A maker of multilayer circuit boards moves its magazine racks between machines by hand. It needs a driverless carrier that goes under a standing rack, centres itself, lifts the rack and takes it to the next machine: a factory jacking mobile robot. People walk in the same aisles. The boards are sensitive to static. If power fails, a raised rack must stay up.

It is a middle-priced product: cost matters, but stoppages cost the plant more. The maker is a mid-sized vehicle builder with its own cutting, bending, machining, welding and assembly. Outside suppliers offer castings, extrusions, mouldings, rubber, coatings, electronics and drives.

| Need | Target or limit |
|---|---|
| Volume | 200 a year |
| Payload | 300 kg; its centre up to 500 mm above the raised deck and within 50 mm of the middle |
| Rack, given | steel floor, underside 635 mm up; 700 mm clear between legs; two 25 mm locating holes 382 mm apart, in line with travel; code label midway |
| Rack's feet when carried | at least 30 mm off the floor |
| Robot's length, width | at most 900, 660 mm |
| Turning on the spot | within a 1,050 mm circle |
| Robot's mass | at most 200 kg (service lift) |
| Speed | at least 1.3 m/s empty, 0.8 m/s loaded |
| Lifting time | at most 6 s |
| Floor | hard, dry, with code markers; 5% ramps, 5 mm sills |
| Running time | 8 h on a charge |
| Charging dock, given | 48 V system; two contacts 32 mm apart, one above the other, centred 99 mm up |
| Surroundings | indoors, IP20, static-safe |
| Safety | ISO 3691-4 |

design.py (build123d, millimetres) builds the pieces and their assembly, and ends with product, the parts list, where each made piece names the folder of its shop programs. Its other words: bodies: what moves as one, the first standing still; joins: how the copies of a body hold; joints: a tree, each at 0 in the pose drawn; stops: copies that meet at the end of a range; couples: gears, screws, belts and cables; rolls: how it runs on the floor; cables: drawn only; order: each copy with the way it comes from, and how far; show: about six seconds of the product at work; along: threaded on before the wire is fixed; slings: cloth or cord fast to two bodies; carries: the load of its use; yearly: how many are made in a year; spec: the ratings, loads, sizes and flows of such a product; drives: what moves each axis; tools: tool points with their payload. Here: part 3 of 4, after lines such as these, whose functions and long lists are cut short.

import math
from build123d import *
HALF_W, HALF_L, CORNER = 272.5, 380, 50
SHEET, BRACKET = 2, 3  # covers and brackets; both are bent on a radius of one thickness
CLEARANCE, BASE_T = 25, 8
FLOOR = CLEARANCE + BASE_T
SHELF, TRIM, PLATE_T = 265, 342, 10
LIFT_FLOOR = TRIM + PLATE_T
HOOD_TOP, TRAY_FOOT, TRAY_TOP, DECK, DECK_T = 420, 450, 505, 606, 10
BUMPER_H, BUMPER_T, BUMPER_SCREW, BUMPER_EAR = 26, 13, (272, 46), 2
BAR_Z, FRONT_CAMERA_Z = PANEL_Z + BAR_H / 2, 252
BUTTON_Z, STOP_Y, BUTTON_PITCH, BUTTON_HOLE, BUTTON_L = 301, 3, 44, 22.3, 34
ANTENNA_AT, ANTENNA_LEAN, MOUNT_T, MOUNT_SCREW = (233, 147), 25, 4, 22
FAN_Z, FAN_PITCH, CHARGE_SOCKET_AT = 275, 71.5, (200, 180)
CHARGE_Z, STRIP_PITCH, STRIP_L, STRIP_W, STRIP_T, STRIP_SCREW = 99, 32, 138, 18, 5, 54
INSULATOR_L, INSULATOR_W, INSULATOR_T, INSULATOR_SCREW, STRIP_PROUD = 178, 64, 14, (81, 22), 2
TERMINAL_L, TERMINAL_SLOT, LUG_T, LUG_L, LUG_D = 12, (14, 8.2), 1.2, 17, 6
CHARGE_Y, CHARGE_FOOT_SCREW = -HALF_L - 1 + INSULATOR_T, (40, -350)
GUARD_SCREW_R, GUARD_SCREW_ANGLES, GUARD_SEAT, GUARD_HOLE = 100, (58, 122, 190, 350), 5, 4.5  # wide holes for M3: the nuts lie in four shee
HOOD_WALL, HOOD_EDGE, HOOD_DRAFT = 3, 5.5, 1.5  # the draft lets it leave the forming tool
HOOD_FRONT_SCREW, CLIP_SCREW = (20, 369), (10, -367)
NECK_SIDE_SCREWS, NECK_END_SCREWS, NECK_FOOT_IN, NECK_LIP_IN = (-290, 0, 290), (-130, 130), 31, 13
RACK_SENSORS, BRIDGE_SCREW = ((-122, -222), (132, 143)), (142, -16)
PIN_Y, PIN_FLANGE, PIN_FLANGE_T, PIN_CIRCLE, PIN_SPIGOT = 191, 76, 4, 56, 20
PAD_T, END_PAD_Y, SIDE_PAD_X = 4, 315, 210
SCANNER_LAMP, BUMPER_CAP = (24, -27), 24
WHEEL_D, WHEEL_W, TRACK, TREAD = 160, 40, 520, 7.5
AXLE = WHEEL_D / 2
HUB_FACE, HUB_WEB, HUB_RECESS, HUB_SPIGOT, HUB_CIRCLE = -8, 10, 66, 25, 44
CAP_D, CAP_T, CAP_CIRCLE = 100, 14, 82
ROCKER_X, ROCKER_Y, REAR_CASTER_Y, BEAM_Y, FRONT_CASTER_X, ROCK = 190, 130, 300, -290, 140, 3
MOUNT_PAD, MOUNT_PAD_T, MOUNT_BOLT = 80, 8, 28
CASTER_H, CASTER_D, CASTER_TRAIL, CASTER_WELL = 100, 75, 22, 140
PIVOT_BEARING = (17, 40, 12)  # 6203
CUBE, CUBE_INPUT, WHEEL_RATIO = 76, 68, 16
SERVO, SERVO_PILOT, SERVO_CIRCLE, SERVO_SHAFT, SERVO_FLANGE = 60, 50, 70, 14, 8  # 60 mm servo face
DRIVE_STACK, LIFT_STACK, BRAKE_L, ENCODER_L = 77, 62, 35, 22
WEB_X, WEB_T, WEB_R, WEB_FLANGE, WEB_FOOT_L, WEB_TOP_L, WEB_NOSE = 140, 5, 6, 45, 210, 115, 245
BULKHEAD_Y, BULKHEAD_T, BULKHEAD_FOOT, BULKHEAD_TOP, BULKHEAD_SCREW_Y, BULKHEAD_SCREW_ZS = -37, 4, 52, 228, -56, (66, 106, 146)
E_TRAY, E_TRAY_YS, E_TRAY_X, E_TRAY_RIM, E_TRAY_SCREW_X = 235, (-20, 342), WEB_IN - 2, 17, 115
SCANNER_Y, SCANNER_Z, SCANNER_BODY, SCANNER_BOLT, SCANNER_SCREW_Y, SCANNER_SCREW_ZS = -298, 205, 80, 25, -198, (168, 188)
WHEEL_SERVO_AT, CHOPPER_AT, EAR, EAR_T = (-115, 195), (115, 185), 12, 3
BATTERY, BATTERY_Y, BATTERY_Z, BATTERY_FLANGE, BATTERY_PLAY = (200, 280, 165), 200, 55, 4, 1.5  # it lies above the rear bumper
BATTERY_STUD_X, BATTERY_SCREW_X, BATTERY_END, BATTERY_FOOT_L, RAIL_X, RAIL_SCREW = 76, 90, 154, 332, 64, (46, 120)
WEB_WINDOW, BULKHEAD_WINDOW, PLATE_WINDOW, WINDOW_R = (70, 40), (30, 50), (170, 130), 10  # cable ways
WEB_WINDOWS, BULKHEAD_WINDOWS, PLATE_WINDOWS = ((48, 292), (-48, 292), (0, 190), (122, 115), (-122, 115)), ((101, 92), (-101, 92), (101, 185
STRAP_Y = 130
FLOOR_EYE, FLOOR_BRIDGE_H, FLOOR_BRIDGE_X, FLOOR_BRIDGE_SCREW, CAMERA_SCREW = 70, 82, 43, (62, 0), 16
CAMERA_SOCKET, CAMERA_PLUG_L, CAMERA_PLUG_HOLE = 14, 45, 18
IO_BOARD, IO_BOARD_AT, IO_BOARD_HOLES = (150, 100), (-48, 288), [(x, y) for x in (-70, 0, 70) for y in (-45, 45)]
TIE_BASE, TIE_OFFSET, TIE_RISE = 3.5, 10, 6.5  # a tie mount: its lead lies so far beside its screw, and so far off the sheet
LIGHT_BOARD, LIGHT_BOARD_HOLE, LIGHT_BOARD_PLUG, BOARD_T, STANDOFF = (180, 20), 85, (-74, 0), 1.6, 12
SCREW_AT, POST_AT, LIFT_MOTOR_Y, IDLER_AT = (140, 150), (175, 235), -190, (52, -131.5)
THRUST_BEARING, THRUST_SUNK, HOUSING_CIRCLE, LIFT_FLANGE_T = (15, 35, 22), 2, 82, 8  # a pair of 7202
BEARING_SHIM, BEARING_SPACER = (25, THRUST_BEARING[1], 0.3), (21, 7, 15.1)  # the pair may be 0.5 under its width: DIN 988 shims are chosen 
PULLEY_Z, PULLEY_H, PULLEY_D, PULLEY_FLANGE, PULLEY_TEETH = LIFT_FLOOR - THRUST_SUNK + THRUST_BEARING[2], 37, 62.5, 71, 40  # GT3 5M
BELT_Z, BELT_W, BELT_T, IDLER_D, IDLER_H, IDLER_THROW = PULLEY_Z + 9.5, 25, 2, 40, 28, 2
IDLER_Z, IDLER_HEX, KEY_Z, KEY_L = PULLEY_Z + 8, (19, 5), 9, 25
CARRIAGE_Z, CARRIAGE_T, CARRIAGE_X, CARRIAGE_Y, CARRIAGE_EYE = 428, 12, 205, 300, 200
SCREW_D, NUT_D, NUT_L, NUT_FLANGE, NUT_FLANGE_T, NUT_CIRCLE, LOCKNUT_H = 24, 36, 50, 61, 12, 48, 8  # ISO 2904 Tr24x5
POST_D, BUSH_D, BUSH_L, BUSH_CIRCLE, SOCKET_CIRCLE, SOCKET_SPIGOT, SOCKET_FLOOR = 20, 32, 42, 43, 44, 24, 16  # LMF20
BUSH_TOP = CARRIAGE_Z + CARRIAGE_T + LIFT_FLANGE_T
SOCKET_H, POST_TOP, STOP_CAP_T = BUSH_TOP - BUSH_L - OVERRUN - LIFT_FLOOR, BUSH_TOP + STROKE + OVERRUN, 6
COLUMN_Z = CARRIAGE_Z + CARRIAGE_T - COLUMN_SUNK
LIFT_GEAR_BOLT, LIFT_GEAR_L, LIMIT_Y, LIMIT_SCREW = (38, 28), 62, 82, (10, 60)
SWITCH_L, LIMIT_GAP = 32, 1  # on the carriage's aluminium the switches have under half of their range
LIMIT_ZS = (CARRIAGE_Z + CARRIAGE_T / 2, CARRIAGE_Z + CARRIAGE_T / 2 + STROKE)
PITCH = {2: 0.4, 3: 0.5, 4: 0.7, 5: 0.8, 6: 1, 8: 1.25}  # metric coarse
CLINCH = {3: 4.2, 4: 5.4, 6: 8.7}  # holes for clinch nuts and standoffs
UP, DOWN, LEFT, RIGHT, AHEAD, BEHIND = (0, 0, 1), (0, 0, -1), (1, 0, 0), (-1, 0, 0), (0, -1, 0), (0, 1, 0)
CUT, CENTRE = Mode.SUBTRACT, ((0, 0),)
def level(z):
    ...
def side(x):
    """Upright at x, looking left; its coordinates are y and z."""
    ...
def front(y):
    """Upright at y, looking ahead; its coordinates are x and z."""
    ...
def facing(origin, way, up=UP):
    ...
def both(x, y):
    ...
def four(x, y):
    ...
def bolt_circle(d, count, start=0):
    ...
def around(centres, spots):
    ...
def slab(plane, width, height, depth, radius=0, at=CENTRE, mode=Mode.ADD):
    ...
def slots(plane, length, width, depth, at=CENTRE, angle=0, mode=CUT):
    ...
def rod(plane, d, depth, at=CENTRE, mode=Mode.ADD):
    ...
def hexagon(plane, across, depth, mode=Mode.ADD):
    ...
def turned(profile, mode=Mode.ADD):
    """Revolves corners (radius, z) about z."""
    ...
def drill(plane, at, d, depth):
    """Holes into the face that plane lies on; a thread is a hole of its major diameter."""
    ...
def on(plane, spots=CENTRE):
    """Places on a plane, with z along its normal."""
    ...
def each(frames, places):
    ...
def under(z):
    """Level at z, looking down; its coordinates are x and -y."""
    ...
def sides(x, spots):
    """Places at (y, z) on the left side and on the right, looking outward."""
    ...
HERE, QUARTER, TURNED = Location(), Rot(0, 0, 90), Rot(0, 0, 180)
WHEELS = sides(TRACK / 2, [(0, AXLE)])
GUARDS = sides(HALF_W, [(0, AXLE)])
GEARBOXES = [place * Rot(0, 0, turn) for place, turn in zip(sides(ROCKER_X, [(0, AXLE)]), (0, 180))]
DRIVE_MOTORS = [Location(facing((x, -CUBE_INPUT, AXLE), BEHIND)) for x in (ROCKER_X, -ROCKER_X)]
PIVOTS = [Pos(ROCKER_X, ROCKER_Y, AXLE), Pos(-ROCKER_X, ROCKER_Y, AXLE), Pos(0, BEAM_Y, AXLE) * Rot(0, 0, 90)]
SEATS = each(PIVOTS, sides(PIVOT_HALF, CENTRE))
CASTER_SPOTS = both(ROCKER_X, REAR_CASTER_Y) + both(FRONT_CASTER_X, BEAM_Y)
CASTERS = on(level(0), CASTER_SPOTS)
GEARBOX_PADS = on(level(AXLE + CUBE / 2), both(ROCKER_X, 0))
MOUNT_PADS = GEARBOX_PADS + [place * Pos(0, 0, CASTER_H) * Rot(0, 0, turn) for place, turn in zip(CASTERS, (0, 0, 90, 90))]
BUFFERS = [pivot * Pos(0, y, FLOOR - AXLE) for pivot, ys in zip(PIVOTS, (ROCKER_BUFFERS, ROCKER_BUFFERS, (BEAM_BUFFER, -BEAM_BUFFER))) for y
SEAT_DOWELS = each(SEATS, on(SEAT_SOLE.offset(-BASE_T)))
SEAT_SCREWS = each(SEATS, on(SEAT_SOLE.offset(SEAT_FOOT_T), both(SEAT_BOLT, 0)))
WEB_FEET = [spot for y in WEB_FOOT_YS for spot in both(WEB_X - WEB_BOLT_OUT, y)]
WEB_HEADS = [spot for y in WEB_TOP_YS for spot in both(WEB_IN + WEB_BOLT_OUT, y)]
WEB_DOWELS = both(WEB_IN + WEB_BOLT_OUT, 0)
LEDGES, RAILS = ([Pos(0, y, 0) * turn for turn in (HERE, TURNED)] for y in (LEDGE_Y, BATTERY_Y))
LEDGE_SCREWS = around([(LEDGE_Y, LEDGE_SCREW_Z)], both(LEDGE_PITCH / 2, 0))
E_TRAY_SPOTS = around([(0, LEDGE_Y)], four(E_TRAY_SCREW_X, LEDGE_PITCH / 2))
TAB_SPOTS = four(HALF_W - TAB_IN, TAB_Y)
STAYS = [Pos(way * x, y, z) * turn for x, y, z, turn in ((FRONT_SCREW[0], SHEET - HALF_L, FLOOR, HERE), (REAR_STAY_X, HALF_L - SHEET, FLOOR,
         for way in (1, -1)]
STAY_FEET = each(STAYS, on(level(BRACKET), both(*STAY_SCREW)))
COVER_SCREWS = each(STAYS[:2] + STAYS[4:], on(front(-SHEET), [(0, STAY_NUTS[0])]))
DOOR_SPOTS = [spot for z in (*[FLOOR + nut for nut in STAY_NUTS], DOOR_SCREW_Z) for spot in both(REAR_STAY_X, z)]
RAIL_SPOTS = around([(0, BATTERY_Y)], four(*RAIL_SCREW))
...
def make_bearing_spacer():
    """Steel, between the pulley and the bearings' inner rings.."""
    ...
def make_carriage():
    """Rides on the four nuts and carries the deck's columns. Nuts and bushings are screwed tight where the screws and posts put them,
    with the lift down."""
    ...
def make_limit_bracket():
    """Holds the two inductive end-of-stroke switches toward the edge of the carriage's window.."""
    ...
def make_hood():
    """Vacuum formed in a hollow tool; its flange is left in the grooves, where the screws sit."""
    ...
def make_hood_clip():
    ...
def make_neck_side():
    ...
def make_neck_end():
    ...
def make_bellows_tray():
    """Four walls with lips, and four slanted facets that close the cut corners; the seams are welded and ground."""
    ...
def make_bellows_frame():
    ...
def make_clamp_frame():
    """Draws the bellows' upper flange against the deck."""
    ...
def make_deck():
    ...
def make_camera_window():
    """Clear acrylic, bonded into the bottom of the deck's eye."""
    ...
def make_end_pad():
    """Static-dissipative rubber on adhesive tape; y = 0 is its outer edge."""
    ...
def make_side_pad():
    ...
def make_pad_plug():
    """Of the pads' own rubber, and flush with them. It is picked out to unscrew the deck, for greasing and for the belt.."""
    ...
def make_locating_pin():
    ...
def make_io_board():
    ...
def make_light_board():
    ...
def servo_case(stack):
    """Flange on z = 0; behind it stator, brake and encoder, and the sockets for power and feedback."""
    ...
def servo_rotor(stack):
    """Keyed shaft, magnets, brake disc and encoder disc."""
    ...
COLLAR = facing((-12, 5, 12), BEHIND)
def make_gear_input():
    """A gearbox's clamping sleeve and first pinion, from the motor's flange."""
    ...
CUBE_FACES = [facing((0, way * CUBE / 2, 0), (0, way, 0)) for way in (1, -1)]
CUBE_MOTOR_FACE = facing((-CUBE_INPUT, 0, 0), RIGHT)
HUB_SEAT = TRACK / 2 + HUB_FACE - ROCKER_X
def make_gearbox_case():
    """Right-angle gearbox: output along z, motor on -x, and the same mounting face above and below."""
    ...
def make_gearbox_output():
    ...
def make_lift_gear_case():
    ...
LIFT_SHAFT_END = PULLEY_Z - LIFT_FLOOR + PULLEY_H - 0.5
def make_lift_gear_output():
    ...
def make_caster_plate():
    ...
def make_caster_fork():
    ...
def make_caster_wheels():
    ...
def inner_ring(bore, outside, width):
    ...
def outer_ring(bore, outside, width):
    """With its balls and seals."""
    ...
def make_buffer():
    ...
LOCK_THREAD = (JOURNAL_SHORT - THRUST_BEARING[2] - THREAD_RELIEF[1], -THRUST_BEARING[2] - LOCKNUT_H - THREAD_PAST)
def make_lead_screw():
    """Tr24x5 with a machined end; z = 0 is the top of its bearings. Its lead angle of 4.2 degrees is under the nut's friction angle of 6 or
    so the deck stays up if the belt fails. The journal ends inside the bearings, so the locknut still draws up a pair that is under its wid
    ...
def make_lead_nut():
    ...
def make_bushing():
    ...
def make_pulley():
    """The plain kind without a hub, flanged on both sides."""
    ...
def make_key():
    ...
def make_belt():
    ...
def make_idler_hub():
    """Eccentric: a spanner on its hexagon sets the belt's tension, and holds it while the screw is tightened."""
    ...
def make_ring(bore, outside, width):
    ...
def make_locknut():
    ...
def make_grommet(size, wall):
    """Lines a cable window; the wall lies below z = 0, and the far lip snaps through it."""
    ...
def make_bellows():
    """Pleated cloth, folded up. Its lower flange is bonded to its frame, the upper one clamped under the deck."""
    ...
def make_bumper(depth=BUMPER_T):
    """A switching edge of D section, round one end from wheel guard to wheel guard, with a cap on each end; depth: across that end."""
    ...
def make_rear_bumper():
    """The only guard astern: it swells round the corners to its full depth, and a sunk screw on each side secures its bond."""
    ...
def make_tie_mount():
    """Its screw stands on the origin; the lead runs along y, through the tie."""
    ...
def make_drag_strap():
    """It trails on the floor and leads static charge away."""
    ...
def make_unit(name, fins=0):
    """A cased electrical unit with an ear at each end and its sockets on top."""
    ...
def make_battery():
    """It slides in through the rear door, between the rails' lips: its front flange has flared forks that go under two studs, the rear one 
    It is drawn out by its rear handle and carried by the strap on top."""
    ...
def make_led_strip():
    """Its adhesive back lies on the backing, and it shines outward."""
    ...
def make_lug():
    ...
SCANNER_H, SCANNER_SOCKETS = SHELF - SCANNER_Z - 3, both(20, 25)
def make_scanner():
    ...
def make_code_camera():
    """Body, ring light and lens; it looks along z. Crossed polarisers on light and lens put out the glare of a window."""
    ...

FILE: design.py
def make_proximity_switch():
    """M12 x 1; its face is z = 0."""
    with BuildPart() as switch:
        rod(Plane.XY, 12, -SWITCH_L)
        rod(level(-SWITCH_L), 8, -4)
    return switch.part


def make_button(head):
    """A 22 mm panel unit with the given head."""
    with BuildPart() as button:
        turned([(0, -BUTTON_L), (11, -BUTTON_L), (11, 0), *head])
    return button.part


def make_round(profile):
    with BuildPart() as piece:
        turned(profile)
    return piece.part


def make_selector():
    with BuildPart() as selector:
        add(make_button([(14.5, 0), (14.5, 6, 2), (0, 6)]))
        slab(level(6), 7, 24, 11, 3)
    return selector.part


def make_charging_socket():
    """Its contacts are sunk behind the cover, and only a thin rim stands out.."""
    with BuildPart() as socket:
        add(make_button([(14.5, 0), (14.5, SHEET, 1), (0, SHEET)]))
        drill(level(SHEET), CENTRE, 17, 14)
    return socket.part


def make_breaker():
    with BuildPart() as breaker:
        slab(Plane.XY, 38, 52, -42, 2)
        slab(Plane.XY, 11, 22, 6, 1, both(7, 0))
        drill(Plane.XY, BREAKER_SPOTS, 3, 8)
    return breaker.part


def make_antenna():
    """An oblong, ribbed knuckle on an M10 bulkhead stud, and a tapered whip along y."""
    with BuildPart() as antenna:
        slots(Plane.XY, 44, 26, 16, [(0, 7)], 90, Mode.ADD)
        fillet(antenna.faces().sort_by(Axis.Z)[-1].edges(), 4)
        for y in (7, 13, 19):
            slab(level(16), 28, 2.5, -2, at=[(0, y)], mode=CUT)
        rod(Plane.XY, 10, -16)
        with Locations(facing((0, 0, 8), BEHIND)):
            Cone(6.5, 3.2, 116, align=(Align.CENTER, Align.CENTER, Align.MIN))
    return antenna.part


def make_fan():
    with BuildPart() as fan:
        slab(Plane.XY, 80, 80, -25, 4)
        drill(Plane.XY, CENTRE, 76, 25)
        rod(level(-3), 32, -22)
        for angle in (45, 135):
            slots(level(-22), 78, 4, -3, angle=angle, mode=Mode.ADD)
        drill(Plane.XY, four(FAN_PITCH / 2, FAN_PITCH / 2), 4, 25)
    return fan.part


def make_screw(standard):
    """ISO 4762, 7380, 7380-2 or 10642, by its name: "ISO4762 M8x20"."""
    kind, size = standard.split(" M")
    d, length = map(int, size.split("x"))
    r, tip = d / 2, min(0.12 * d, 0.6)
    shank = [(0, -length), (r - tip, -length), (r, tip - length)]
    if kind == "ISO4762":
        rim, top, key = {2: 1.9, 4: 3.5, 5: 4.25, 6: 5, 8: 6.5}[d], d, {2: 1.5, 4: 3, 5: 4, 6: 5, 8: 6}[d]
        head = [(r, 0), (rim, 0), (rim, 0.9 * d), (rim - 0.08 * d, d), (0, d)]
    elif kind == "ISO7380":
        top, key = 0.55 * d, {3: 2, 4: 2.5, 5: 3, 6: 4}[d]
        head = [(r, 0), (0.95 * d, 0), (0.95 * d, 0.08 * d), (0.76 * d, 0.33 * d), (0.39 * d, top), (0, top)]
    elif kind == "ISO7380-2":
        top, key = 0.55 * d, {3: 2}[d]
        head = [(r, 0), (1.15 * d, 0), (1.15 * d, 0.2 * d), (0.87 * d, 0.2 * d), (0.39 * d, top), (0, top)]
    else:
        top, key = 0, {3: 2, 4: 2.5, 5: 3, 8: 5}[d]
        head = [(r, -0.62 * d), (1.12 * d, 0), (0, 0)]
    with BuildPart() as screw:
        turned(shank + head)
        hexagon(level(top), key, -0.4 * d, CUT)
    return screw.part


def make_nut(d, across, height):
    with BuildPart() as nut:
        hexagon(Plane.XY, across, height)
        rod(Plane.XY, d, height, mode=CUT)
    return nut.part


def make_clinch_nut(d, across, height):
    with BuildPart() as nut:
        turned([(d / 2, -0.9), (CLINCH[d] / 2, -0.9), (CLINCH[d] / 2, 0), (across / 2, 0), (across / 2, height), (d / 2, height)])
    return nut.part


def make_dowel():
    with BuildPart() as dowel:
        rod(Plane.XY, 6, 16)
        chamfer(dowel.edges().filter_by(GeomType.CIRCLE), 0.6)
    return dowel.part


# ================================================================ screws: standard and places
# Those without a locking nut are set with medium threadlocker; those that pass through plastic have a nylon patch instead.
TOP = level(LIFT_FLOOR)
SCREWS = {
    "Gearbox screw": ("ISO4762 M8x20", each(MOUNT_PADS[:2], on(level(MOUNT_PAD_T), four(MOUNT_BOLT, MOUNT_BOLT)))),
    "Caster screw": ("ISO4762 M8x16", each(MOUNT_PADS[2:], on(level(MOUNT_PAD_T), four(MOUNT_BOLT, MOUNT_BOLT)))),
    "Motor screw": ("ISO4762 M5x16", each([*DRIVE_MOTORS, LIFT_MOTOR], on(under(-SERVO_FLANGE), SERVO_BOLTS))),
    "Collar screw": ("ISO4762 M4x14", each([*DRIVE_MOTORS, LIFT_MOTOR], on(COLLAR))),
    "Wheel screw": ("ISO4762 M6x20", each(WHEELS, on(level(HUB_FACE + HUB_WEB), bolt_circle(HUB_CIRCLE, 6, 30)))),
    "Cap screw": ("ISO10642 M4x20", each(WHEELS, on(level(WHEEL_W / 2 + CAP_T), bolt_circle(CAP_CIRCLE, 3, 90)))),
    "Seat screw": ("ISO4762 M8x20", SEAT_SCREWS),
    "Strap screw": ("ISO7380 M5x8", on(under(CLEARANCE - 2), [(0, -STRAP_Y)])),
    "Web screw": ("ISO4762 M6x12", on(level(FLOOR + WEB_T), WEB_FEET)),
    "Bulkhead screw": ("ISO7380 M4x10", sides(WEB_X, [(BULKHEAD_SCREW_Y, z) for z in BULKHEAD_SCREW_ZS])),
    "Ledge screw": ("ISO7380 M4x10", sides(WEB_X, LEDGE_SCREWS)),
    "Electronics tray screw": ("ISO7380 M4x10", on(ON_TRAY, E_TRAY_SPOTS)),
    "Rail screw": ("ISO7380 M5x10", on(level(FLOOR + BRACKET), RAIL_SPOTS)),
    "Scanner shelf screw": ("ISO7380 M4x10", sides(WEB_X, [(SCANNER_SCREW_Y, z) for z in SCANNER_SCREW_ZS])),

    "Scanner screw": ("ISO7380 M5x10", each([SCANNER], on(under(-BRACKET), four(SCANNER_BOLT, SCANNER_BOLT)))),
    "Web unit screw": ("ISO7380 M4x8", unit_screws("Servo drive", slice(2)) + unit_screws("Brake chopper")),
    "Bulkhead unit screw": ("ISO7380 M4x8", BULKHEAD_UNIT_SCREWS),
    "Tray unit screw": ("ISO7380 M4x8", TRAY_UNIT_SCREWS),
    "Board screw": ("ISO7380 M3x8", each([IO_BOARD_PLACE], on(level(BOARD_T), IO_BOARD_HOLES)) + each([LIGHT_BOARD_PLACE], on(under(0), both(LIGHT_BOARD_HOLE, 0)))),
    "Battery screw": ("ISO4762 M6x12", on(level(BATTERY_Z + BATTERY_FLANGE), both(BATTERY_SCREW_X, BATTERY_Y + BATTERY_END))),
    "Camera screw": ("ISO7380 M4x8", each(CAMERAS, on(under(-SHEET), both(CAMERA_SCREW, 0)))),
    "Floor bridge screw": ("ISO7380 M4x8", on(level(FLOOR + SHEET), both(*FLOOR_BRIDGE_SCREW))),
    "Charge bracket screw": ("ISO7380 M5x10", on(level(FLOOR + BRACKET), both(*CHARGE_FOOT_SCREW))),
    "Insulator screw": ("ISO10642 M4x20", each([INSULATOR], on(level(INSULATOR_T), four(*INSULATOR_SCREW)))),
    "Strip screw": ("ISO10642 M4x16", each(STRIPS, on(level(STRIP_T), both(STRIP_SCREW, 0)))),
    "Terminal screw": ("ISO10642 M5x25", each(STRIPS, on(level(STRIP_T)))),
    "Tab screw": ("ISO7380 M4x8", on(level(FLOOR + SHEET), TAB_SPOTS)),
    "Cover bracket screw": ("ISO7380 M4x10", STAY_FEET),
    "Cover screw": ("ISO7380 M4x8", COVER_SCREWS),
    "Door screw": ("ISO7380 M4x10", on(REAR_FACE.offset(SHEET), DOOR_SPOTS)),
    "Shelf screw": ("ISO7380 M4x8", on(level(SHELF), SHELF_SPOTS)),
    "Cheek screw": ("ISO7380 M4x8", sides(HALF_W, CHEEK_SPOTS)),
    "Breaker screw": ("ISO7380 M3x8", on(BREAKER_FACE, BREAKER_SPOTS)),
    "Front camera screw": ("ISO4762 M2x5", unit_screws("Front camera")),
    "Fan screw": ("ISO7380 M4x12", on(FAN_FACE, four(FAN_PITCH / 2, FAN_PITCH / 2))),
    "Mount screw": ("ISO10642 M3x8", on(ANTENNA.offset(MOUNT_T), [(0, MOUNT_SCREW)])),
    "Guard screw": ("ISO7380-2 M3x10", each(GUARDS, on(level(GUARD_SEAT), GUARD_SPOTS))),
    "Bumper screw": ("ISO7380 M3x6", sides(HALF_W + BUMPER_EAR, [BUMPER_SCREW])),
    "Tie screw": ("ISO7380 M3x6", each(TIES, on(level(TIE_BASE)))),
    "Top plate screw": ("ISO4762 M6x20", on(TOP, WEB_HEADS)),
    "Panel screw": ("ISO7380 M4x10", each(on(level(TRIM - SHEET), HANGER_SPOTS), on(under(0)))),
    "Housing screw": ("ISO4762 M5x16", on(TOP.offset(LIFT_FLANGE_T), around(SCREW_SPOTS, HOUSING_BOLTS))),
    "Socket screw": ("ISO4762 M5x16", on(TOP.offset(LIFT_FLANGE_T), around(POST_SPOTS, SOCKET_BOLTS))),
    "Lift gear screw": ("ISO4762 M5x16", on(TOP.offset(LIFT_FLANGE_T), LIFT_GEAR_BOLTS)),
    "Post screw": ("ISO4762 M8x20", each(on(TOP, POST_SPOTS), on(under(LIFT_FLANGE_T)))),
    "Stop screw": ("ISO4762 M8x20", on(level(POST_TOP + STOP_CAP_T), POST_SPOTS)),
    "Pulley screw": ("ISO4762 M6x12", on(level(PULLEY_Z + PULLEY_H + 1.6), PULLEY_SPOTS[4:])),
    "Idler screw": ("ISO4762 M8x70", on(level(IDLER_Z + IDLER_H + IDLER_HEX[1]), IDLER_BOLTS)),
    "Limit bracket screw": ("ISO7380 M4x10", on(TOP.offset(BRACKET), both(*LIMIT_SCREW))),
    "Nut screw": ("ISO4762 M6x25", on(level(CARRIAGE_Z + CARRIAGE_T), around(SCREW_SPOTS, NUT_BOLTS))),
    "Bushing screw": ("ISO4762 M5x16", on(level(BUSH_TOP), around(POST_SPOTS, BUSH_BOLTS))),
    "Column screw": ("ISO4762 M8x25", each(on(level(CARRIAGE_Z), COLUMN_SPOTS), on(under(0)))),
    "Clip screw": ("ISO7380 M3x8", on(TOP.offset(BRACKET), both(*CLIP_SCREW))),
    "Hood screw": ("ISO7380 M3x8", on(TOP.offset(HOOD_WALL), GROOVE_SPOTS) + on(HOOD_FACE, HOOD_FRONT_SPOTS)),
    "Neck screw": ("ISO7380 M4x8", on(TOP.offset(SHEET), neck_spots(NECK_FOOT_IN))),
    "Tray screw": ("ISO7380 M4x8", on(level(TRAY_FOOT + SHEET), neck_spots(NECK_LIP_IN))),
    "Bellows frame screw": ("ISO7380 M3x8", on(level(TRAY_TOP + BRACKET), FRAME_SPOTS)),
    "Bellows screw": ("ISO10642 M3x16", on(level(DECK), DECK_SPOTS)),
    "Deck bridge screw": ("ISO10642 M4x16", on(level(DECK), both(*BRIDGE_SCREW))),
    "Deck screw": ("ISO10642 M8x25", on(level(DECK), COLUMN_SPOTS)),
    "Pin screw": ("ISO10642 M4x12", on(level(DECK + PIN_FLANGE_T), around(PIN_SPOTS, bolt_circle(PIN_CIRCLE, 4, 45)))),
}
BUTTONS = [*STOP_BUTTONS, SELECTOR, START_BUTTON, CHARGE_SOCKET]
SWITCHES = on(facing((0, CARRIAGE_EYE / 2 - LIMIT_GAP, 0), BEHIND), [(0, z) for z in LIMIT_ZS]) + on(level(DECK), RACK_SENSORS)
SWITCH_NUTS = on(front(LIMIT_Y - BRACKET), [(0, z) for z in LIMIT_ZS]) + each(on(level(DECK - DECK_T), RACK_SENSORS), on(under(0)))
STANDOFFS = on(level(E_TRAY - BRACKET), around([IO_BOARD_AT], IO_BOARD_HOLES)) + on(facing((0, SHEET - HALF_L, BAR_Z), BEHIND), both(LIGHT_BOARD_HOLE, 0))
TERMINALS = [place * Location(under(0)) * Rot(0, 0, turn) for place, turn in zip(STRIPS, (0, 180))]
LEAD_BUSHES = each(BUMPER_LEADS, on(level(SHEET)))
GROMMETS = {"Web grommet": sides(WEB_X, WEB_WINDOWS), "Bulkhead grommet": on(BEHIND_BULKHEAD, BULKHEAD_WINDOWS), "Plate grommet": on(TOP, PLATE_WINDOWS)}


def nuts_behind(screw, depth, *sheets, which=slice(None)):
    """The places of nuts that lie so deep under a row of screw heads, each with its sheet; the sheets repeat along the row."""
    places = each(SCREWS[screw][1][which], on(under(-depth)))
    return list(zip(places, sheets * (len(places) // len(sheets))))


# Sheet that is thinner than its screw's diameter gets clinch nuts, after coating.
CLINCH_NUTS = {
    "Clinch nut": [*nuts_behind("Ledge screw", WEB_T + BRACKET, *["Tray ledge-1"] * 2, *["Tray ledge-2"] * 2), *nuts_behind("Electronics tray screw", 2 * BRACKET, "Tray ledge-1", "Tray ledge-2"),
                   *nuts_behind("Tray unit screw", EAR_T + BRACKET, "Electronics tray-1"),
                   *nuts_behind("Scanner shelf screw", WEB_T + BRACKET, "Scanner shelf-1"), *nuts_behind("Insulator screw", INSULATOR_T + BRACKET, "Charge bracket-1"),
                   *nuts_behind("Cover screw", SHEET + BRACKET, *[f"Cover bracket-{k}" for k in (1, 2, 5, 6)]),
                   *nuts_behind("Door screw", 2 * SHEET + BRACKET, "Cover bracket-4", "Cover bracket-3", which=slice(4)), *nuts_behind("Door screw", 2 * SHEET, "Rear cover-1", which=slice(4, 6)),
                   *nuts_behind("Shelf screw", 2 * SHEET, *["Waist wall-1"] * 4, "Left panel-1", "Right panel-1"), *nuts_behind("Cheek screw", 2 * SHEET, *["Left panel-1"] * 2, *["Right panel-1"] * 2),
                   *nuts_behind("Tray screw", 2 * SHEET, *["Neck side-1", "Neck side-2"] * 3, *["Neck end-1", "Neck end-2"] * 2), *nuts_behind("Deck bridge screw", DECK_T + SHEET, "Deck bridge-1")],
    "Small clinch nut": [*nuts_behind("Guard screw", GUARD_SEAT + SHEET, "Rear cover-1", "Front cover-1", "Front skirt-1", "Rear skirt-1", "Front cover-1", "Rear cover-1", "Rear skirt-1", "Front skirt-1"),
                         *nuts_behind("Mount screw", MOUNT_T + SHEET, "Rear cover-1"), *nuts_behind("Bellows frame screw", BRACKET + SHEET, "Bellows tray-1"),
                         *nuts_behind("Bumper screw", BUMPER_EAR + SHEET, "Rear skirt-1")],
    "Large clinch nut": [*nuts_behind("Top plate screw", PLATE_T + WEB_T, "Frame web-1", "Frame web-2"), *nuts_behind("Battery screw", BATTERY_FLANGE + BRACKET, "Battery rail-1", "Battery rail-2")],
}
CLINCH_PLACES = {name: [place for place, _ in nuts] for name, nuts in CLINCH_NUTS.items()}


def placed(piece, places):
    return [place * piece for place in places]


def screws(name):
    return placed(make_screw(SCREWS[name][0]), SCREWS[name][1])


def units(name, fins=0):
    return placed(make_unit(name, fins), UNITS[name][2])


if __name__ == "__main__":
    assembly = Compound(children=[
        HERE * make_base_plate(),  # Base plate-1
        *placed(make_frame_web(), [HERE, TURNED]),  # Frame web
        HERE * make_bulkhead(),  # Bulkhead-1
        HERE * make_electronics_tray(),  # Electronics tray-1
        *placed(make_tray_ledge(), LEDGES),  # Tray ledge
        *placed(make_battery_rail(), RAILS),  # Battery rail
        HERE * make_scanner_shelf(),  # Scanner shelf-1
        FLOOR_BRIDGE * make_floor_bridge(),  # Floor bridge-1
        *placed(make_rocker_arm(), PIVOTS[:2]),  # Rocker arm
        PIVOTS[2] * make_caster_beam(),  # Caster beam-1
        *placed(make_mounting_pad(), MOUNT_PADS),  # Mounting pad
        *placed(make_pivot_pin(), each(PIVOTS, on(side(0)))),  # Pivot pin
        *placed(make_pivot_seat(), SEATS),  # Pivot seat
        *placed(inner_ring(*PIVOT_BEARING), SEATS),  # Pivot inner ring
        *placed(outer_ring(*PIVOT_BEARING), SEATS),  # Pivot outer ring
        *placed(make_dowel(), SEAT_DOWELS + each(GEARBOX_PADS, on(level(-8), both(MOUNT_BOLT, 0))) + on(TOP.offset(-16), WEB_DOWELS)),  # Dowel
        *placed(make_buffer(), BUFFERS),  # Buffer
        *placed(make_gearbox_case(), GEARBOXES),  # Gearbox case
        *placed(make_gear_input(), DRIVE_MOTORS),  # Gearbox input
        *placed(make_gearbox_output(), sides(ROCKER_X, [(0, AXLE)])),  # Gearbox output
        *placed(servo_case(DRIVE_STACK), DRIVE_MOTORS),  # Wheel motor
        *placed(servo_rotor(DRIVE_STACK), DRIVE_MOTORS),  # Wheel rotor
        *placed(make_wheel_hub(), WHEELS),  # Wheel hub
        *placed(make_tyre(), WHEELS),  # Tyre
        *placed(make_hub_cap(), each(WHEELS, on(level(WHEEL_W / 2)))),  # Hub cap
        *placed(make_caster_plate(), CASTERS),  # Caster plate
        *placed(make_caster_fork(), CASTERS),  # Caster fork
        *placed(make_caster_wheels(), each(CASTERS, on(side(0), [(CASTER_TRAIL, CASTER_D / 2)]))),  # Caster wheels
        Pos(0, STRAP_Y, 0) * make_drag_strap(),  # Drag strap-1
        Pos(0, BATTERY_Y, BATTERY_Z) * make_battery(),  # Battery-1
        *placed(make_round([(0, -9), (3, -9), (3, 0), (4, 0), (4, 5), (6.5, 5), (6.5, 8.1, 0.6), (0, 8.1)]), BATTERY_STUDS),  # Battery stud
        *placed(make_nut(6, 10, 5.2), each(BATTERY_STUDS, on(under(-BRACKET)))),  # Stud nut
        *units("Servo drive", 4),  # Servo drive
        *units("Contactor"),  # Contactor
        *units("Fuse holder"),  # Fuse holder
        *units("Brake chopper", 1),  # Brake chopper
        *units("Brake battery"),  # Brake battery
        *units("Bus block"),  # Bus block
        *units("Computer", 7),  # Computer
        *units("Safety controller"),  # Safety controller
        *units("Converter", 3),  # Converter
        *units("Wireless client"),  # Wireless client
        *units("Speaker"),  # Speaker
        *units("Front camera"),  # Front camera
        IO_BOARD_PLACE * make_io_board(),  # IO board-1
        LIGHT_BOARD_PLACE * make_light_board(),  # Light board-1
        *placed(make_ring(3, CLINCH[3], STANDOFF), STANDOFFS),  # Standoff
        SCANNER * make_scanner(),  # Scanner-1
        SCANNER * Pos(0, 0, SCANNER_H + 6) * make_round([(0, 0), (29, 0), (31, 36), (0, 36)]),  # Scanner window-1
        SCANNER * Pos(0, 0, SCANNER_H + 42) * make_round([(0, 0), (31, 0), (31, 8, 4), (0, 8)]),  # Scanner cap-1
        SCANNER * Pos(*SCANNER_LAMP, SCANNER_H) * make_round([(0, 0), (3, 0), (3, 6), (0, 6)]),  # Scanner lamp-1
        *placed(make_code_camera(), CAMERAS),  # Code camera
        *placed(make_round([(6, 0), (7.5, 0), (7.5, 30), (4, CAMERA_PLUG_L), (0, CAMERA_PLUG_L), (0, 7), (6, 7)]), CAMERA_PLUGS),  # Camera plug
        HERE * make_charge_bracket(),  # Charge bracket-1
        INSULATOR * make_insulator(),  # Insulator-1
        *placed(make_charging_strip(), STRIPS),  # Charging strip
        *placed(make_nut(5, 8, TERMINAL_L), TERMINALS),  # Distance nut
        *placed(make_lug(), each(TERMINALS, on(level(TERMINAL_L)))),  # Lug
        *placed(make_nut(5, 8, 4.7), each(TERMINALS, on(level(TERMINAL_L + LUG_T)))),  # Terminal nut
        *placed(make_cover_bracket(), STAYS),  # Cover bracket
        HERE * make_front_skirt(),  # Front skirt-1
        HERE * make_rear_skirt(),  # Rear skirt-1
        *placed(make_corner_light(), CORNERS),  # Corner light
        *placed(make_led_strip(), CORNERS),  # LED strip
        *placed(make_lamp_backing(), CORNERS),  # Lamp backing
        HERE * make_front_cover(),  # Front cover-1
        HERE * make_shelf(),  # Shelf-1
        HERE * make_panel_backing(),  # Panel backing-1
        HERE * make_front_panel(),  # Front panel-1
        on(front(SHEET - HALF_L), [(0, BAR_Z)])[0] * make_light_bar(),  # Light bar-1
        HERE * make_waist_wall(),  # Waist wall-1
        HERE * make_left_panel(),  # Left panel-1
        HERE * make_right_panel(),  # Right panel-1
        Location(BREAKER_FACE.offset(-SHEET)) * make_breaker(),  # Breaker-1
        *placed(make_button([(14.5, 0), (14.5, 10, 2), (10, 10), (10, 18), (0, 18)]), STOP_BUTTONS),  # Stop button
        *placed(make_round([(0, 18), (20, 18), (20, 27, 3), (0, 28.5)]), STOP_BUTTONS),  # Stop mushroom
        SELECTOR * make_selector(),  # Selector-1
        START_BUTTON * make_button([(14.5, 0), (14.5, 5, 2), (11, 5), (11, 7, 1), (0, 7)]),  # Start button-1
        *placed(make_nut(22, 27, 4), each(BUTTONS, on(under(-SHEET)))),  # Button nut
        HERE * make_rear_cover(),  # Rear cover-1
        HERE * make_rear_door(),  # Rear door-1
        CHARGE_SOCKET * make_charging_socket(),  # Charging socket-1
        Location(FAN_FACE.offset(-SHEET)) * make_fan(),  # Fan-1
        Location(ANTENNA) * make_antenna_mount(),  # Antenna mount-1
        Location(ANTENNA.offset(MOUNT_T)) * make_antenna(),  # Antenna-1
        Location(ANTENNA) * Location(under(-SHEET)) * make_nut(10, 16, 5),  # Antenna nut-1
        *placed(make_wheel_guard(), GUARDS),  # Wheel guard
        *placed(make_trim_ring(), each(GUARDS, on(level(GUARD_FACE)))),  # Trim ring
        HERE * make_bumper(),  # Bumper-1
        HERE * make_rear_bumper(),  # Rear bumper-1
        *placed(make_tie_mount(), TIES),  # Tie mount
        *placed(make_round([(2, -SHEET), (3.5, -SHEET), (3.5, 0), (5.5, 0), (5.5, 1.5), (2, 1.5)]), LEAD_BUSHES),  # Lead bush
        HERE * make_top_plate(),  # Top plate-1
        *placed(make_bearing_housing(), on(TOP, SCREW_SPOTS)),  # Bearing housing
        *placed(inner_ring(*THRUST_BEARING), on(TOP.offset(-THRUST_SUNK), SCREW_SPOTS)),  # Thrust inner ring
        *placed(outer_ring(*THRUST_BEARING), on(TOP.offset(-THRUST_SUNK), SCREW_SPOTS)),  # Thrust outer ring
        *placed(make_ring(*BEARING_SHIM), on(level(PULLEY_Z), SCREW_SPOTS)),  # Bearing shim
        *placed(make_locknut(), on(TOP.offset(-THRUST_SUNK - LOCKNUT_H), SCREW_SPOTS)),  # Locknut
        *placed(make_lead_screw(), on(level(PULLEY_Z), SCREW_SPOTS)),  # Lead screw
        *placed(make_lead_nut(), on(level(CARRIAGE_Z), SCREW_SPOTS)),  # Lead nut
        *placed(make_bearing_spacer(), on(level(PULLEY_Z), SCREW_SPOTS)),  # Bearing spacer
        *placed(make_pulley(), on(level(PULLEY_Z), PULLEY_SPOTS)),  # Pulley
        *placed(make_key(), on(level(PULLEY_Z), PULLEY_SPOTS)),  # Key
        Pos(0, LIFT_MOTOR_Y, PULLEY_Z + PULLEY_H) * make_ring(6.4, 18, 1.6),  # Pulley washer-1
        Pos(0, 0, BELT_Z) * make_belt(),  # Belt-1
        *placed(make_idler_spacer(), on(TOP, IDLER_BOLTS)),  # Idler spacer
        *placed(make_idler_hub(), on(level(IDLER_Z), IDLER_SPOTS)),  # Idler hub
        *placed(make_ring(20.1, IDLER_D, IDLER_H - 2.2), on(level(IDLER_Z + 1.1), IDLER_SPOTS)),  # Idler roller
        Pos(0, LIFT_MOTOR_Y, LIFT_FLOOR) * make_lift_gear_case(),  # Lift gear case-1
        LIFT_MOTOR * make_gear_input(),  # Lift gear input-1
        Pos(0, LIFT_MOTOR_Y, LIFT_FLOOR) * make_lift_gear_output(),  # Lift gear output-1
        LIFT_MOTOR * servo_case(LIFT_STACK),  # Lift motor-1
        LIFT_MOTOR * servo_rotor(LIFT_STACK),  # Lift rotor-1
        *placed(make_post_socket(), on(TOP, POST_SPOTS)),  # Post socket
        *placed(make_guide_post(), on(TOP.offset(SOCKET_FLOOR), POST_SPOTS)),  # Guide post
        *placed(make_stop_cap(), on(level(POST_TOP), POST_SPOTS)),  # Stop cap
        *placed(make_bushing(), on(level(BUSH_TOP), POST_SPOTS)),  # Bushing
        Pos(0, 0, CARRIAGE_Z) * make_carriage(),  # Carriage-1
        *placed(make_deck_column(), on(level(COLUMN_Z), COLUMN_SPOTS)),  # Deck column
        HERE * make_limit_bracket(),  # Limit bracket-1
        *placed(make_proximity_switch(), SWITCHES[:2]),  # Limit switch
        *placed(make_proximity_switch(), SWITCHES[2:]),  # Rack sensor
        *placed(make_nut(12, 18, 6), SWITCH_NUTS),  # Switch nut
        HERE * make_hood_clip(),  # Hood clip-1
        HERE * make_hood(),  # Hood-1
        *placed(make_neck_side(), NECK_SIDES),  # Neck side
        *placed(make_neck_end(), NECK_ENDS),  # Neck end
        HERE * make_bellows_tray(),  # Bellows tray-1
        Pos(0, 0, TRAY_TOP) * make_bellows_frame(),  # Bellows frame-1
        HERE * make_bellows(),  # Bellows-1
        Pos(0, 0, DECK - DECK_T - 1 - BRACKET) * make_clamp_frame(),  # Clamp frame-1
        Pos(0, 0, DECK - DECK_T) * make_deck(),  # Deck-1
        Pos(0, 0, DECK - DECK_T) * make_camera_window(),  # Camera window-1
        DECK_BRIDGE * make_deck_bridge(),  # Deck bridge-1
        *placed(make_end_pad(), each([HERE, TURNED], [Pos(0, -END_PAD_Y, DECK)])),  # End pad
        *placed(make_side_pad(), each([QUARTER, QUARTER * TURNED], [Pos(0, -SIDE_PAD_X, DECK)])),  # Side pad
        *placed(make_pad_plug(), on(level(DECK), COLUMN_SPOTS)),  # Pad plug

        *placed(make_locating_pin(), on(level(DECK), PIN_SPOTS)),  # Locating pin
        *placed(make_grommet(WEB_WINDOW, WEB_T), GROMMETS["Web grommet"]),  # Web grommet
        *placed(make_grommet(BULKHEAD_WINDOW, BULKHEAD_T), GROMMETS["Bulkhead grommet"]),  # Bulkhead grommet
        *placed(make_grommet(PLATE_WINDOW, PLATE_T), GROMMETS["Plate grommet"]),  # Plate grommet
        *placed(make_clinch_nut(4, 7.9, 2), CLINCH_PLACES["Clinch nut"]),  # Clinch nut
        *placed(make_clinch_nut(3, 6.3, 1.5), CLINCH_PLACES["Small clinch nut"]),  # Small clinch nut
        *placed(make_clinch_nut(6, 11, 4), CLINCH_PLACES["Large clinch nut"]),  # Large clinch nut
        *screws("Gearbox screw"),  # Gearbox screw
        *screws("Caster screw"),  # Caster screw
        *screws("Motor screw"),  # Motor screw
        *screws("Collar screw"),  # Collar screw
        *screws("Wheel screw"),  # Wheel screw
        *screws("Cap screw"),  # Cap screw
        *screws("Seat screw"),  # Seat screw
        *screws("Strap screw"),  # Strap screw
        *screws("Web screw"),  # Web screw
        *screws("Bulkhead screw"),  # Bulkhead screw
        *screws("Ledge screw"),  # Ledge screw
        *screws("Rail screw"),  # Rail screw
        *screws("Electronics tray screw"),  # Electronics tray screw
        *screws("Scanner shelf screw"),  # Scanner shelf screw
        *screws("Scanner screw"),  # Scanner screw
        *screws("Web unit screw"),  # Web unit screw
        *screws("Bulkhead unit screw"),  # Bulkhead unit screw
        *screws("Tray unit screw"),  # Tray unit screw
        *screws("Board screw"),  # Board screw
        *screws("Battery screw"),  # Battery screw
        *screws("Camera screw"),  # Camera screw
        *screws("Floor bridge screw"),  # Floor bridge screw
        *screws("Charge bracket screw"),  # Charge bracket screw
        *screws("Insulator screw"),  # Insulator screw
        *screws("Strip screw"),  # Strip screw
        *screws("Terminal screw"),  # Terminal screw
        *screws("Tab screw"),  # Tab screw
        *screws("Cover bracket screw"),  # Cover bracket screw
        *screws("Cover screw"),  # Cover screw
        *screws("Door screw"),  # Door screw
        *screws("Shelf screw"),  # Shelf screw
        *screws("Cheek screw"),  # Cheek screw
        *screws("Breaker screw"),  # Breaker screw
        *screws("Front camera screw"),  # Front camera screw
        *screws("Fan screw"),  # Fan screw
        *screws("Mount screw"),  # Mount screw
        *screws("Guard screw"),  # Guard screw
        *screws("Bumper screw"),  # Bumper screw
        *screws("Tie screw"),  # Tie screw
        *screws("Top plate screw"),  # Top plate screw
        *screws("Panel screw"),  # Panel screw
        *screws("Housing screw"),  # Housing screw
        *screws("Socket screw"),  # Socket screw
        *screws("Lift gear screw"),  # Lift gear screw
        *screws("Post screw"),  # Post screw
        *screws("Stop screw"),  # Stop screw
        *screws("Pulley screw"),  # Pulley screw
        *screws("Idler screw"),  # Idler screw
        *screws("Limit bracket screw"),  # Limit bracket screw
        *screws("Nut screw"),  # Nut screw
        *screws("Bushing screw"),  # Bushing screw
        *screws("Column screw"),  # Column screw
        *screws("Clip screw"),  # Clip screw
        *screws("Hood screw"),  # Hood screw
        *screws("Neck screw"),  # Neck screw
        *screws("Tray screw"),  # Tray screw
        *screws("Bellows frame screw"),  # Bellows frame screw
        *screws("Bellows screw"),  # Bellows screw
        *screws("Deck bridge screw"),  # Deck bridge screw
        *screws("Deck screw"),  # Deck screw
        *screws("Pin screw"),  # Pin screw
    ])

# ================================================================ the product
WHITE, BLACK, ZINC = "#eef3f1 paint", "#15181d paint", "zinc steel"
S235, S355, DC01, AL_PLATE, AL_SHEET, FREE_STEEL = "mild steel S235", "structural steel S355", "steel DC01", "aluminium 6061-T6", "aluminium 5052-H32", "free-cutting steel 11SMnPb30"
MADE = {
    "Base plate": (S355, BLACK), "Frame web": (S355, ZINC), "Bulkhead": (S235, ZINC), "Electronics tray": (AL_SHEET, "aluminium"), "Scanner shelf": (S235, BLACK),
    "Floor bridge": (DC01, ZINC), "Rocker arm": (S355, "dark grey paint"), "Caster beam": (S355, "dark grey paint"), "Mounting pad": (S355, "dark grey paint"),
    "Pivot pin": ("alloy steel 42CrMo4", "blackened steel"), "Pivot seat": (AL_PLATE, "aluminium"), "Wheel hub": ("steel C45", "blackened steel"), "Tyre": ("TPU", "#3a3f42 plastic"),
    "Hub cap": (AL_PLATE, "#262c2c paint"), "IO board": ("FR4", "green"), "Light board": ("FR4", "green"), "Charge bracket": (S235, ZINC), "Insulator": ("acetal (POM)", "black plastic"),
    "Charging strip": ("copper", "nickel"), "Front skirt": (DC01, BLACK), "Rear skirt": (DC01, BLACK), "Corner light": ("acrylic", "#8cffc0 plastic"), "Front cover": (DC01, WHITE),
    "Shelf": (DC01, WHITE), "Panel backing": (DC01, WHITE), "Front panel": ("acrylic", "#101418 plastic"), "Light bar": ("acrylic", "#8cffc0 plastic"), "Waist wall": (DC01, BLACK),
    "Left panel": (DC01, BLACK), "Right panel": (DC01, BLACK), "Rear cover": (DC01, WHITE), "Cover bracket": (S355, ZINC), "Antenna mount": ("acetal (POM)", "black plastic"),
    "Wheel guard": ("ABS", "#1c222b plastic"), "Trim ring": (AL_SHEET, "aluminium"), "Top plate": (AL_PLATE, BLACK), "Bearing housing": (FREE_STEEL, "blackened steel"),
    "Idler spacer": (FREE_STEEL, ZINC), "Post socket": (FREE_STEEL, "blackened steel"), "Guide post": ("hardened shaft steel", "steel"), "Stop cap": (FREE_STEEL, ZINC),
    "Carriage": (AL_PLATE, "aluminium"), "Deck column": (AL_PLATE, "aluminium"), "Limit bracket": (S235, ZINC), "Hood clip": (S235, ZINC), "Hood": ("ABS", "#eef3f1 plastic"),
    "Neck side": (DC01, WHITE), "Neck end": (DC01, WHITE), "Bellows tray": (DC01, WHITE), "Bellows frame": (S235, BLACK), "Clamp frame": (S235, ZINC), "Deck": (AL_PLATE, "#232833 paint"),
    "Camera window": ("acrylic", "clear"), "Deck bridge": (DC01, BLACK), "End pad": ("rubber NBR", "#2c313b rubber"), "Side pad": ("rubber NBR", "#2c313b rubber"), "Locating pin": ("stainless steel 303", "stainless steel"),
    "Tray ledge": (S235, ZINC), "Battery rail": (S235, ZINC), "Rear door": (DC01, WHITE), "Lamp backing": (DC01, BLACK), "Bearing spacer": (FREE_STEEL, "blackened steel"), "Pad plug": ("rubber NBR", "#2c313b rubber"),
}


def tapped(plane, spots, d, depth, pitch=None):
    """Tapped holes in the face that plane lies on."""
    return [{"male": False, "d": d, "pitch": pitch or PITCH[d], "from": plane.from_local_coords(s), "to": plane.from_local_coords((*s, -depth))} for s in spots]


def thread(male, d, pitch, start, end):
    return [{"male": male, "d": d, "pitch": pitch, "from": [0, 0, start], "to": [0, 0, end]}]


def bought(name, grams, finish, threads=(), **more):
    return {"bought": name, "grams": grams, "finish": finish, **({"threads": list(threads)} if threads else {}), **more}


WHEEL_SERVO = "servo motor 60 mm, 48 V 600 W 16 A, 1.91 N m at 3000 rpm, with 24 V brake and safety-rated sin/cos encoder"
LIFT_SERVO = "servo motor 60 mm, 48 V 400 W 11 A, 1.27 N m at 3000 rpm, with 24 V brake and absolute encoder"
WHEEL_GEAR, LIFT_GEAR = "right-angle gearbox 16:1, 90 N m peak, flange output on sealed taper bearings", "planetary gearbox 60 mm, 20:1, 44 N m"
LEAD_SCREW, CASTER, IDLER = "trapezoidal lead screw Tr24x5, self-locking, with flanged bronze nut", "twin-wheel swivel caster 75 mm, 250 kg", "eccentric belt idler 40 x 26 with hexagon, on sealed bearings"
THRUST, LASER, STOP = "angular contact bearing 7202 BE, matched pair", "safety laser scanner 24 V 4 W, 270 degrees, 3 m protective range, with switched field sets", "emergency stop button 22 mm, three NC contacts, 24 V 3 A"
BLACK_SCREWS = ("Bellows screw", "Deck bridge screw", "Insulator screw", "Cap screw", "Mount screw", "Shelf screw", "Breaker screw", "Bumper screw")
GREY, DARK = "grey plastic", "black plastic"
BOUGHT = {
    "Pivot inner ring": {"bought": "BEARING 6203"}, "Pivot outer ring": {"bought": "BEARING 6203"}, "Dowel": {"bought": "ISO2338 6x16"}, "Standoff": {"bought": "STANDOFF M3x12"},
    "Clinch nut": {"bought": "CLINCH M4"}, "Small clinch nut": {"bought": "CLINCH M3"}, "Large clinch nut": {"bought": "CLINCH M6"}, "Stud nut": {"bought": "ISO4032 M6"},
    "Guard screw": bought("flanged button head screw ISO 7380-2 M3x10", 0.8, ZINC, thread(True, 3, PITCH[3], 0, -10)),
    "Distance nut": bought("hexagon distance nut M5x12, brass", 4, "brass", thread(False, 5, PITCH[5], 0, TERMINAL_L)), "Lug": bought("ring cable lug M5 for 6 mm2, tinned copper", 3, "tin"),
    "Battery stud": bought("shoulder screw DIN 923 M6x5", 7, ZINC, thread(True, 6, 1, 0, -9)), "Lead bush": bought("cable grommet for a 7 hole, EPDM", 1, "black rubber", material="rubber EPDM"),
    **{name: bought(f"cable grommet for a window of {size[0]} x {size[1]}, EPDM", round(sum(size) / 15), "black rubber", material="rubber EPDM")
       for name, size in zip(GROMMETS, (WEB_WINDOW, BULKHEAD_WINDOW, PLATE_WINDOW))},
    "Terminal nut": {"bought": "ISO4032 M5"}, "Antenna nut": {"bought": "ISO4035 M10x1"}, "Switch nut": {"bought": "ISO4035 M12x1"},
    "Buffer": bought("stop buffer 30 x 15 with M6 stud, polyurethane 95 Shore A on steel", 25, "black rubber", thread(True, 6, 1, 0, -BASE_T)),
    "Gearbox case": bought(WHEEL_GEAR, 2100, "aluminium", tapped(CUBE_MOTOR_FACE, SERVO_BOLTS, 5, 12) + [t for face in CUBE_FACES for t in tapped(face, four(MOUNT_BOLT, MOUNT_BOLT), 8, 15)]),
    "Gearbox input": bought(WHEEL_GEAR, 150, "steel", tapped(COLLAR.offset(-6), CENTRE, 4, 12)),
    "Gearbox output": bought(WHEEL_GEAR, 900, "steel", tapped(level(HUB_SEAT), bolt_circle(HUB_CIRCLE, 6, 30), 6, 13)),
    "Wheel motor": bought(WHEEL_SERVO, 1600, BLACK), "Wheel rotor": bought(WHEEL_SERVO, 500, "steel"),
    "Lift gear case": bought(LIFT_GEAR, 950, "aluminium", tapped(under(-LIFT_GEAR_L), SERVO_BOLTS, 5, 12)), "Lift gear input": bought(LIFT_GEAR, 150, "steel", tapped(COLLAR.offset(-6), CENTRE, 4, 12)),
    "Lift gear output": bought(LIFT_GEAR, 200, "steel", tapped(level(LIFT_SHAFT_END), CENTRE, 6, 16)),
    "Lift motor": bought(LIFT_SERVO, 1350, BLACK), "Lift rotor": bought(LIFT_SERVO, 420, "steel"),
    "Caster plate": bought(CASTER, 600, ZINC, tapped(level(CASTER_H), four(MOUNT_BOLT, MOUNT_BOLT), 8, 10)), "Caster fork": bought(CASTER, 350, ZINC),
    "Caster wheels": bought(CASTER, 550, "#3a3f42 plastic"),
    "Thrust inner ring": bought(THRUST, 30, "steel"), "Thrust outer ring": bought(THRUST, 62, "steel"), "Locknut": bought("precision locknut RN15 M15x1 with set screw", 14, "blackened steel", thread(False, 15, 1, 0, LOCKNUT_H)),
    "Lead screw": bought(LEAD_SCREW, 470, "steel", thread(True, 15, 1, *LOCK_THREAD)), "Lead nut": bought(LEAD_SCREW, 470, "bronze", tapped(Plane.XY, NUT_BOLTS, 6, NUT_FLANGE_T)),
    "Bushing": bought("flanged linear ball bushing LMF20UU", 180, "steel"), "Pulley": bought("timing pulley GT3 5M, 40 teeth, for a belt of 25, without hub, bore 15 with keyway", 225, "aluminium"),
    "Key": bought("parallel key DIN 6885 A 5x5x25", 5, "steel"), "Pulley washer": bought("large washer ISO 7093 M6", 3, ZINC),
    "Bearing shim": bought("shim ring DIN 988 25x35x0.3, thickness chosen at assembly", 1, "steel"),
    "Belt": bought("timing belt GT3 5M, 25 wide, 1600 long, 700 N working pull", 160, "black rubber", material="rubber"),
    "Idler hub": bought(IDLER, 65, "steel"), "Idler roller": bought(IDLER, 150, "steel"),
    "Bellows": bought("lift-table bellows 536 x 752, PU-coated polyester cloth", 1400, "#12161f plastic", material="fabric"),
    "Bumper": bought("self-adhesive safety switching edge 26 x 13, switches after 3, 24 V, EPDM", 380, "#171b20 rubber", material="rubber EPDM"),
    "Rear bumper": bought("self-adhesive safety bumper cut to shape, 26 high, 13 to 30 deep, switches after 3, 24 V, EPDM", 520, "#171b20 rubber", material="rubber EPDM"),
    "Tie mount": bought("screw-down cable tie mount M3 with its tie, nylon", 1, DARK),
    "Drag strap": bought("antistatic drag strap 20 x 2, conductive rubber", 5, "black rubber", material="rubber"),
    "Battery": bought("LiFePO4 battery pack 48 V 30 Ah, 100 A peak, with BMS protection and thermistors, handle and strap", 15000, "#24406b paint"),
    "Servo drive": bought("servo drive 48 V, 20 A, 50 A peak, CANopen, with pre-charge, STO, encoder output, brake output and brake release input", 420, "aluminium"),
    "Contactor": bought("DC contactor 48 V 100 A, coil 24 V 2 W, with mirror contact", 200, DARK), "Fuse holder": bought("fuse holder with 80 A 58 V fuse", 60, DARK),
    "Bus block": bought("two-pole distribution block 48 V 125 A, live and switched sections, three unfused 125 A ways and eight fused 10 to 40 A", 260, GREY),
    "Brake chopper": bought("braking chopper 48 V with resistor, 58 V threshold, 1 kJ a stop, with thermal cut-out", 260, "aluminium"),
    "Brake battery": bought("NiMH buffer battery 24 V 0.6 Ah with charger and 2 A fuse", 260, DARK),
    "Charging socket": bought("sunk panel socket 22 mm for a hand charger, two poles 60 V 30 A and two NC pilot contacts that the plug opens, touch-proof", 45, DARK, thread(True, 22, 1, 0, -14)),
    "Computer": bought("fanless navigation computer 24 V 25 W with IMU", 1100, "dark grey paint"),
    "Safety controller": bought("two-channel safety controller 24 V 6 W with reset input, delayed outputs, a speed monitor for two encoders and a force-guided standstill contact of 3 A", 420, "yellow plastic"),
    "Converter": bought("DC-DC converter 48 V to 24 V 8 A, fused", 350, "aluminium"), "Wireless client": bought("wireless client 24 V 4 W", 150, GREY),
    "Speaker": bought("voice alarm 24 V 2 W", 90, DARK), "Front camera": bought("obstacle camera, USB 5 V 1 W", 25, DARK),
    "Scanner": bought(LASER, 550, DARK, tapped(under(0), four(SCANNER_BOLT, SCANNER_BOLT), 5, 10)), "Scanner window": bought(LASER, 120, "#5a0d14 plastic"),
    "Scanner cap": bought(LASER, 25, DARK), "Scanner lamp": bought(LASER, 1, "#8cffc0 plastic"),
    "Code camera": bought("code camera with ring light and crossed polarisers, 70 degree lens, in focus from 60 to 130, 24 V 3 W", 160, DARK, tapped(under(0), both(CAMERA_SCREW, 0), 4, 9) + [{**tapped(CAMERA_SOCKET_FACE.offset(6), CENTRE, 12, 6, 1)[0], "male": True}]),
    "Camera plug": bought("straight M12 plug, moulded on its lead", 15, DARK, thread(False, 12, 1, 0, 7)),
    "Limit switch": bought("fail-safe inductive switch M12, PL d, two OSSD outputs, on with metal, range 4 mm on steel, 24 V", 20, "steel", thread(True, 12, 1, 0, -SWITCH_L)),
    "Rack sensor": bought("fail-safe inductive switch M12, PL d, two OSSD outputs, off with metal within 6 mm, 24 V", 20, DARK, thread(True, 12, 1, 0, -SWITCH_L)),
    "LED strip": bought("flexible COB LED strip 8 wide, 24 V 2 W, self-adhesive", 4, "white plastic", material="PVC"),
    "Breaker": bought("two-pole DC circuit breaker 58 V 63 A, rocker", 130, GREY, tapped(Plane.XY, BREAKER_SPOTS, 3, 8)),
    "Stop button": bought(STOP, 45, DARK, thread(True, 22, 1, 0, -14)), "Stop mushroom": bought(STOP, 10, "#d8402c plastic"),
    "Selector": bought("brake release selector switch 22 mm, hold-to-run with spring return, 24 V 3 A, two NO contacts and one NC", 40, DARK, thread(True, 22, 1, 0, -14)),
    "Start button": bought("lit push button 22 mm, 24 V, two NO contacts", 35, "#35e08a plastic", thread(True, 22, 1, 0, -14)),
    "Button nut": bought("panel nut M22x1", 6, "steel", thread(False, 22, 1, 0, 4)),
    "Antenna": bought("dual-band whip antenna with M10 bulkhead mount", 40, DARK, thread(True, 10, 1, -4, -16)),
    "Fan": bought("fan 80 mm 24 V 2 W", 85, DARK, tapped(Plane.XY, four(FAN_PITCH / 2, FAN_PITCH / 2), 4, 25)),
}


def copies(piece, first, last=None):
    return [f"{piece}-{k}" for k in range(first, (last or first) + 1)]


def batch(piece, k, size):
    """The k-th set of so many copies."""
    return copies(piece, (k - 1) * size + 1, k * size)


def every(screw):
    return copies(screw, 1, len(SCREWS[screw][1]))


def put(names, way, travel=80):
    return {"put": [names] if isinstance(names, str) else names, "from": way, "travel": travel}


def axis_of(place):
    return tuple(round(v, 4) for v in Plane(place).z_dir)


def along(names, places, travel=40):
    """Steps that bring each copy in along its own z."""
    ways = {}
    for name in names:
        ways.setdefault(axis_of(places[int(name.rpartition("-")[2]) - 1]), []).append(name)
    return [put(some, way, travel) for way, some in ways.items()]


def reach_in(names, places, path):
    """Steps that bring each copy in by several moves; path(u, v) gives them, from the place outward, for the signs of its x and y."""
    quarters = {}
    for name in names:
        x, y, _ = places[int(name.rpartition("-")[2]) - 1].position
        quarters.setdefault((math.copysign(1, x), math.copysign(1, y)), []).append(name)
    return [{"put": some, "path": path(*signs)} for signs, some in quarters.items()]


def drive_in(screw, names=None):
    return along(names or every(screw), SCREWS[screw][1], int(SCREWS[screw][0].rpartition("x")[2]) + 10)


def group(name, *steps):
    return {"group": name, "steps": [s for step in steps for s in (step if isinstance(step, list) else [step])]}


def clinched(sheet):
    """The clinch nuts that are pressed into a sheet, by kind."""
    return {name: [f"{name}-{k}" for k, (_, host) in enumerate(nuts, 1) if host == sheet] for name, nuts in CLINCH_NUTS.items()}


def press_nuts(sheet):
    return [step for name, nuts in clinched(sheet).items() for step in along(nuts, CLINCH_PLACES[name], 10)]


def with_nuts(sheet):
    return [put(sheet, UP), *press_nuts(sheet)]


def tie_mounts(first, last):
    return [*along(copies("Tie mount", first, last), TIES, 12), *drive_in("Tie screw", copies("Tie screw", first, last))]


def snap_in(grommet):
    return along(copies(grommet, 1, len(GROMMETS[grommet])), GROMMETS[grommet], 20)


def hinge(name, parent, at, axis, **more):
    return {"name": name, "type": "hinge", "on": parent, "moves": name, "at": at, "axis": axis, **more}


SIDES = ((1, "left", LEFT), (2, "right", RIGHT))
PIVOT_BODIES = ("left rocker", "right rocker", "caster beam")
ARMS = ("Rocker arm-1", "Rocker arm-2", "Caster beam-1")
ARM_PADS, ARM_CASTERS = ((1, 3), (2, 4), (5, 6)), ((1,), (2,), (3, 4))
bodies, joints, joins, stops, couples, order = {"chassis": ["Base plate-1"]}, [], [], [], [], []

for k, (body, arm, pads, casters, place) in enumerate(zip(PIVOT_BODIES, ARMS, ARM_PADS, ARM_CASTERS, PIVOTS), 1):
    pin, way = f"Pivot pin-{k}", Plane(place).x_dir
    pad_names, caster_screws = [f"Mounting pad-{n}" for n in pads], [s for n in casters for s in batch("Caster screw", n, 4)]
    bodies[body] = [arm, pin, *pad_names, *caster_screws, *batch("Pivot inner ring", k, 2), *[f"Caster plate-{n}" for n in casters]]
    joints.append(hinge(body, "chassis", place.position, way, range=[-ROCK, ROCK], holds_by="load"))  # a level floor holds it at 0; it swings over bumps
    stops += [{"joint": body, "at": at, "between": [arm, buffer]} for at, buffer in zip((-ROCK, ROCK), batch("Buffer", k, 2))]
    joins += [[pad, arm, "weld"] for pad in pad_names] + [[pin, arm, "press"]] + [[ring, pin, "press"] for ring in batch("Pivot inner ring", k, 2)]
    steps = [put(arm, UP), put(pad_names, DOWN), put(pin, way)]
    for n, out in ((2 * k - 1, way), (2 * k, -way)):
        steps += [put([f"Pivot inner ring-{n}", f"Pivot outer ring-{n}"], out), put(f"Pivot seat-{n}", out)]
    for n in casters:
        x, y = CASTER_SPOTS[n - 1]
        bodies[f"swivel {n}"], bodies[f"caster {n}"] = [f"Caster fork-{n}"], [f"Caster wheels-{n}"]
        joints += [hinge(f"swivel {n}", body, (x, y, CASTER_H), UP), hinge(f"caster {n}", f"swivel {n}", (x, y + CASTER_TRAIL, CASTER_D / 2), LEFT)]
        steps.append(put([f"Caster plate-{n}", f"Caster fork-{n}", f"Caster wheels-{n}"], DOWN))
    steps += drive_in("Caster screw", caster_screws)
    if k < 3:
        _, name, out = SIDES[k - 1]
        dowels = copies("Dowel", 5 + 2 * k, 6 + 2 * k)
        bodies[body] += [f"Gearbox case-{k}", f"Wheel motor-{k}", *dowels, *batch("Motor screw", k, 4), *batch("Gearbox screw", k, 4)]
        bodies[f"{name} wheel"] = [f"Gearbox output-{k}", f"Wheel hub-{k}", f"Tyre-{k}", f"Hub cap-{k}", *batch("Wheel screw", k, 6), *batch("Cap screw", k, 3)]
        bodies[f"{name} rotor"] = [f"Wheel rotor-{k}", f"Gearbox input-{k}", f"Collar screw-{k}"]
        joints += [hinge(f"{name} wheel", body, WHEELS[k - 1].position, LEFT), hinge(f"{name} rotor", body, DRIVE_MOTORS[k - 1].position, BEHIND)]
        couples.append({"follows": f"{name} rotor", "drive": f"{name} wheel", "ratio": WHEEL_RATIO * out[0], "between": [f"Gearbox input-{k}", f"Gearbox output-{k}"], "unit": True})
        joins += [[f"Tyre-{k}", f"Wheel hub-{k}", "overmould"], [f"Gearbox input-{k}", f"Wheel rotor-{k}", "clamp"]] + [[d, f"Gearbox case-{k}", "press"] for d in dowels]
        order += [group(f"{name} wheel", put(f"Wheel hub-{k}", out), {"put": [f"Tyre-{k}"], "in_place": "poured"}),  # it is injected round the hub
                  group(f"{name} gearmotor", put([f"Gearbox case-{k}", f"Gearbox input-{k}", f"Gearbox output-{k}"], UP), put(dowels, UP),
                        put([f"Wheel motor-{k}", f"Wheel rotor-{k}"], AHEAD), drive_in("Motor screw", batch("Motor screw", k, 4)), put(f"Collar screw-{k}", UP, 45))]
        steps += [put(f"@{name} gearmotor", DOWN), *drive_in("Gearbox screw", batch("Gearbox screw", k, 4)), put(f"@{name} wheel", out), *drive_in("Wheel screw", batch("Wheel screw", k, 6)),
                  put(f"Hub cap-{k}", out), *drive_in("Cap screw", batch("Cap screw", k, 3))]
    order.append(group(body, steps))
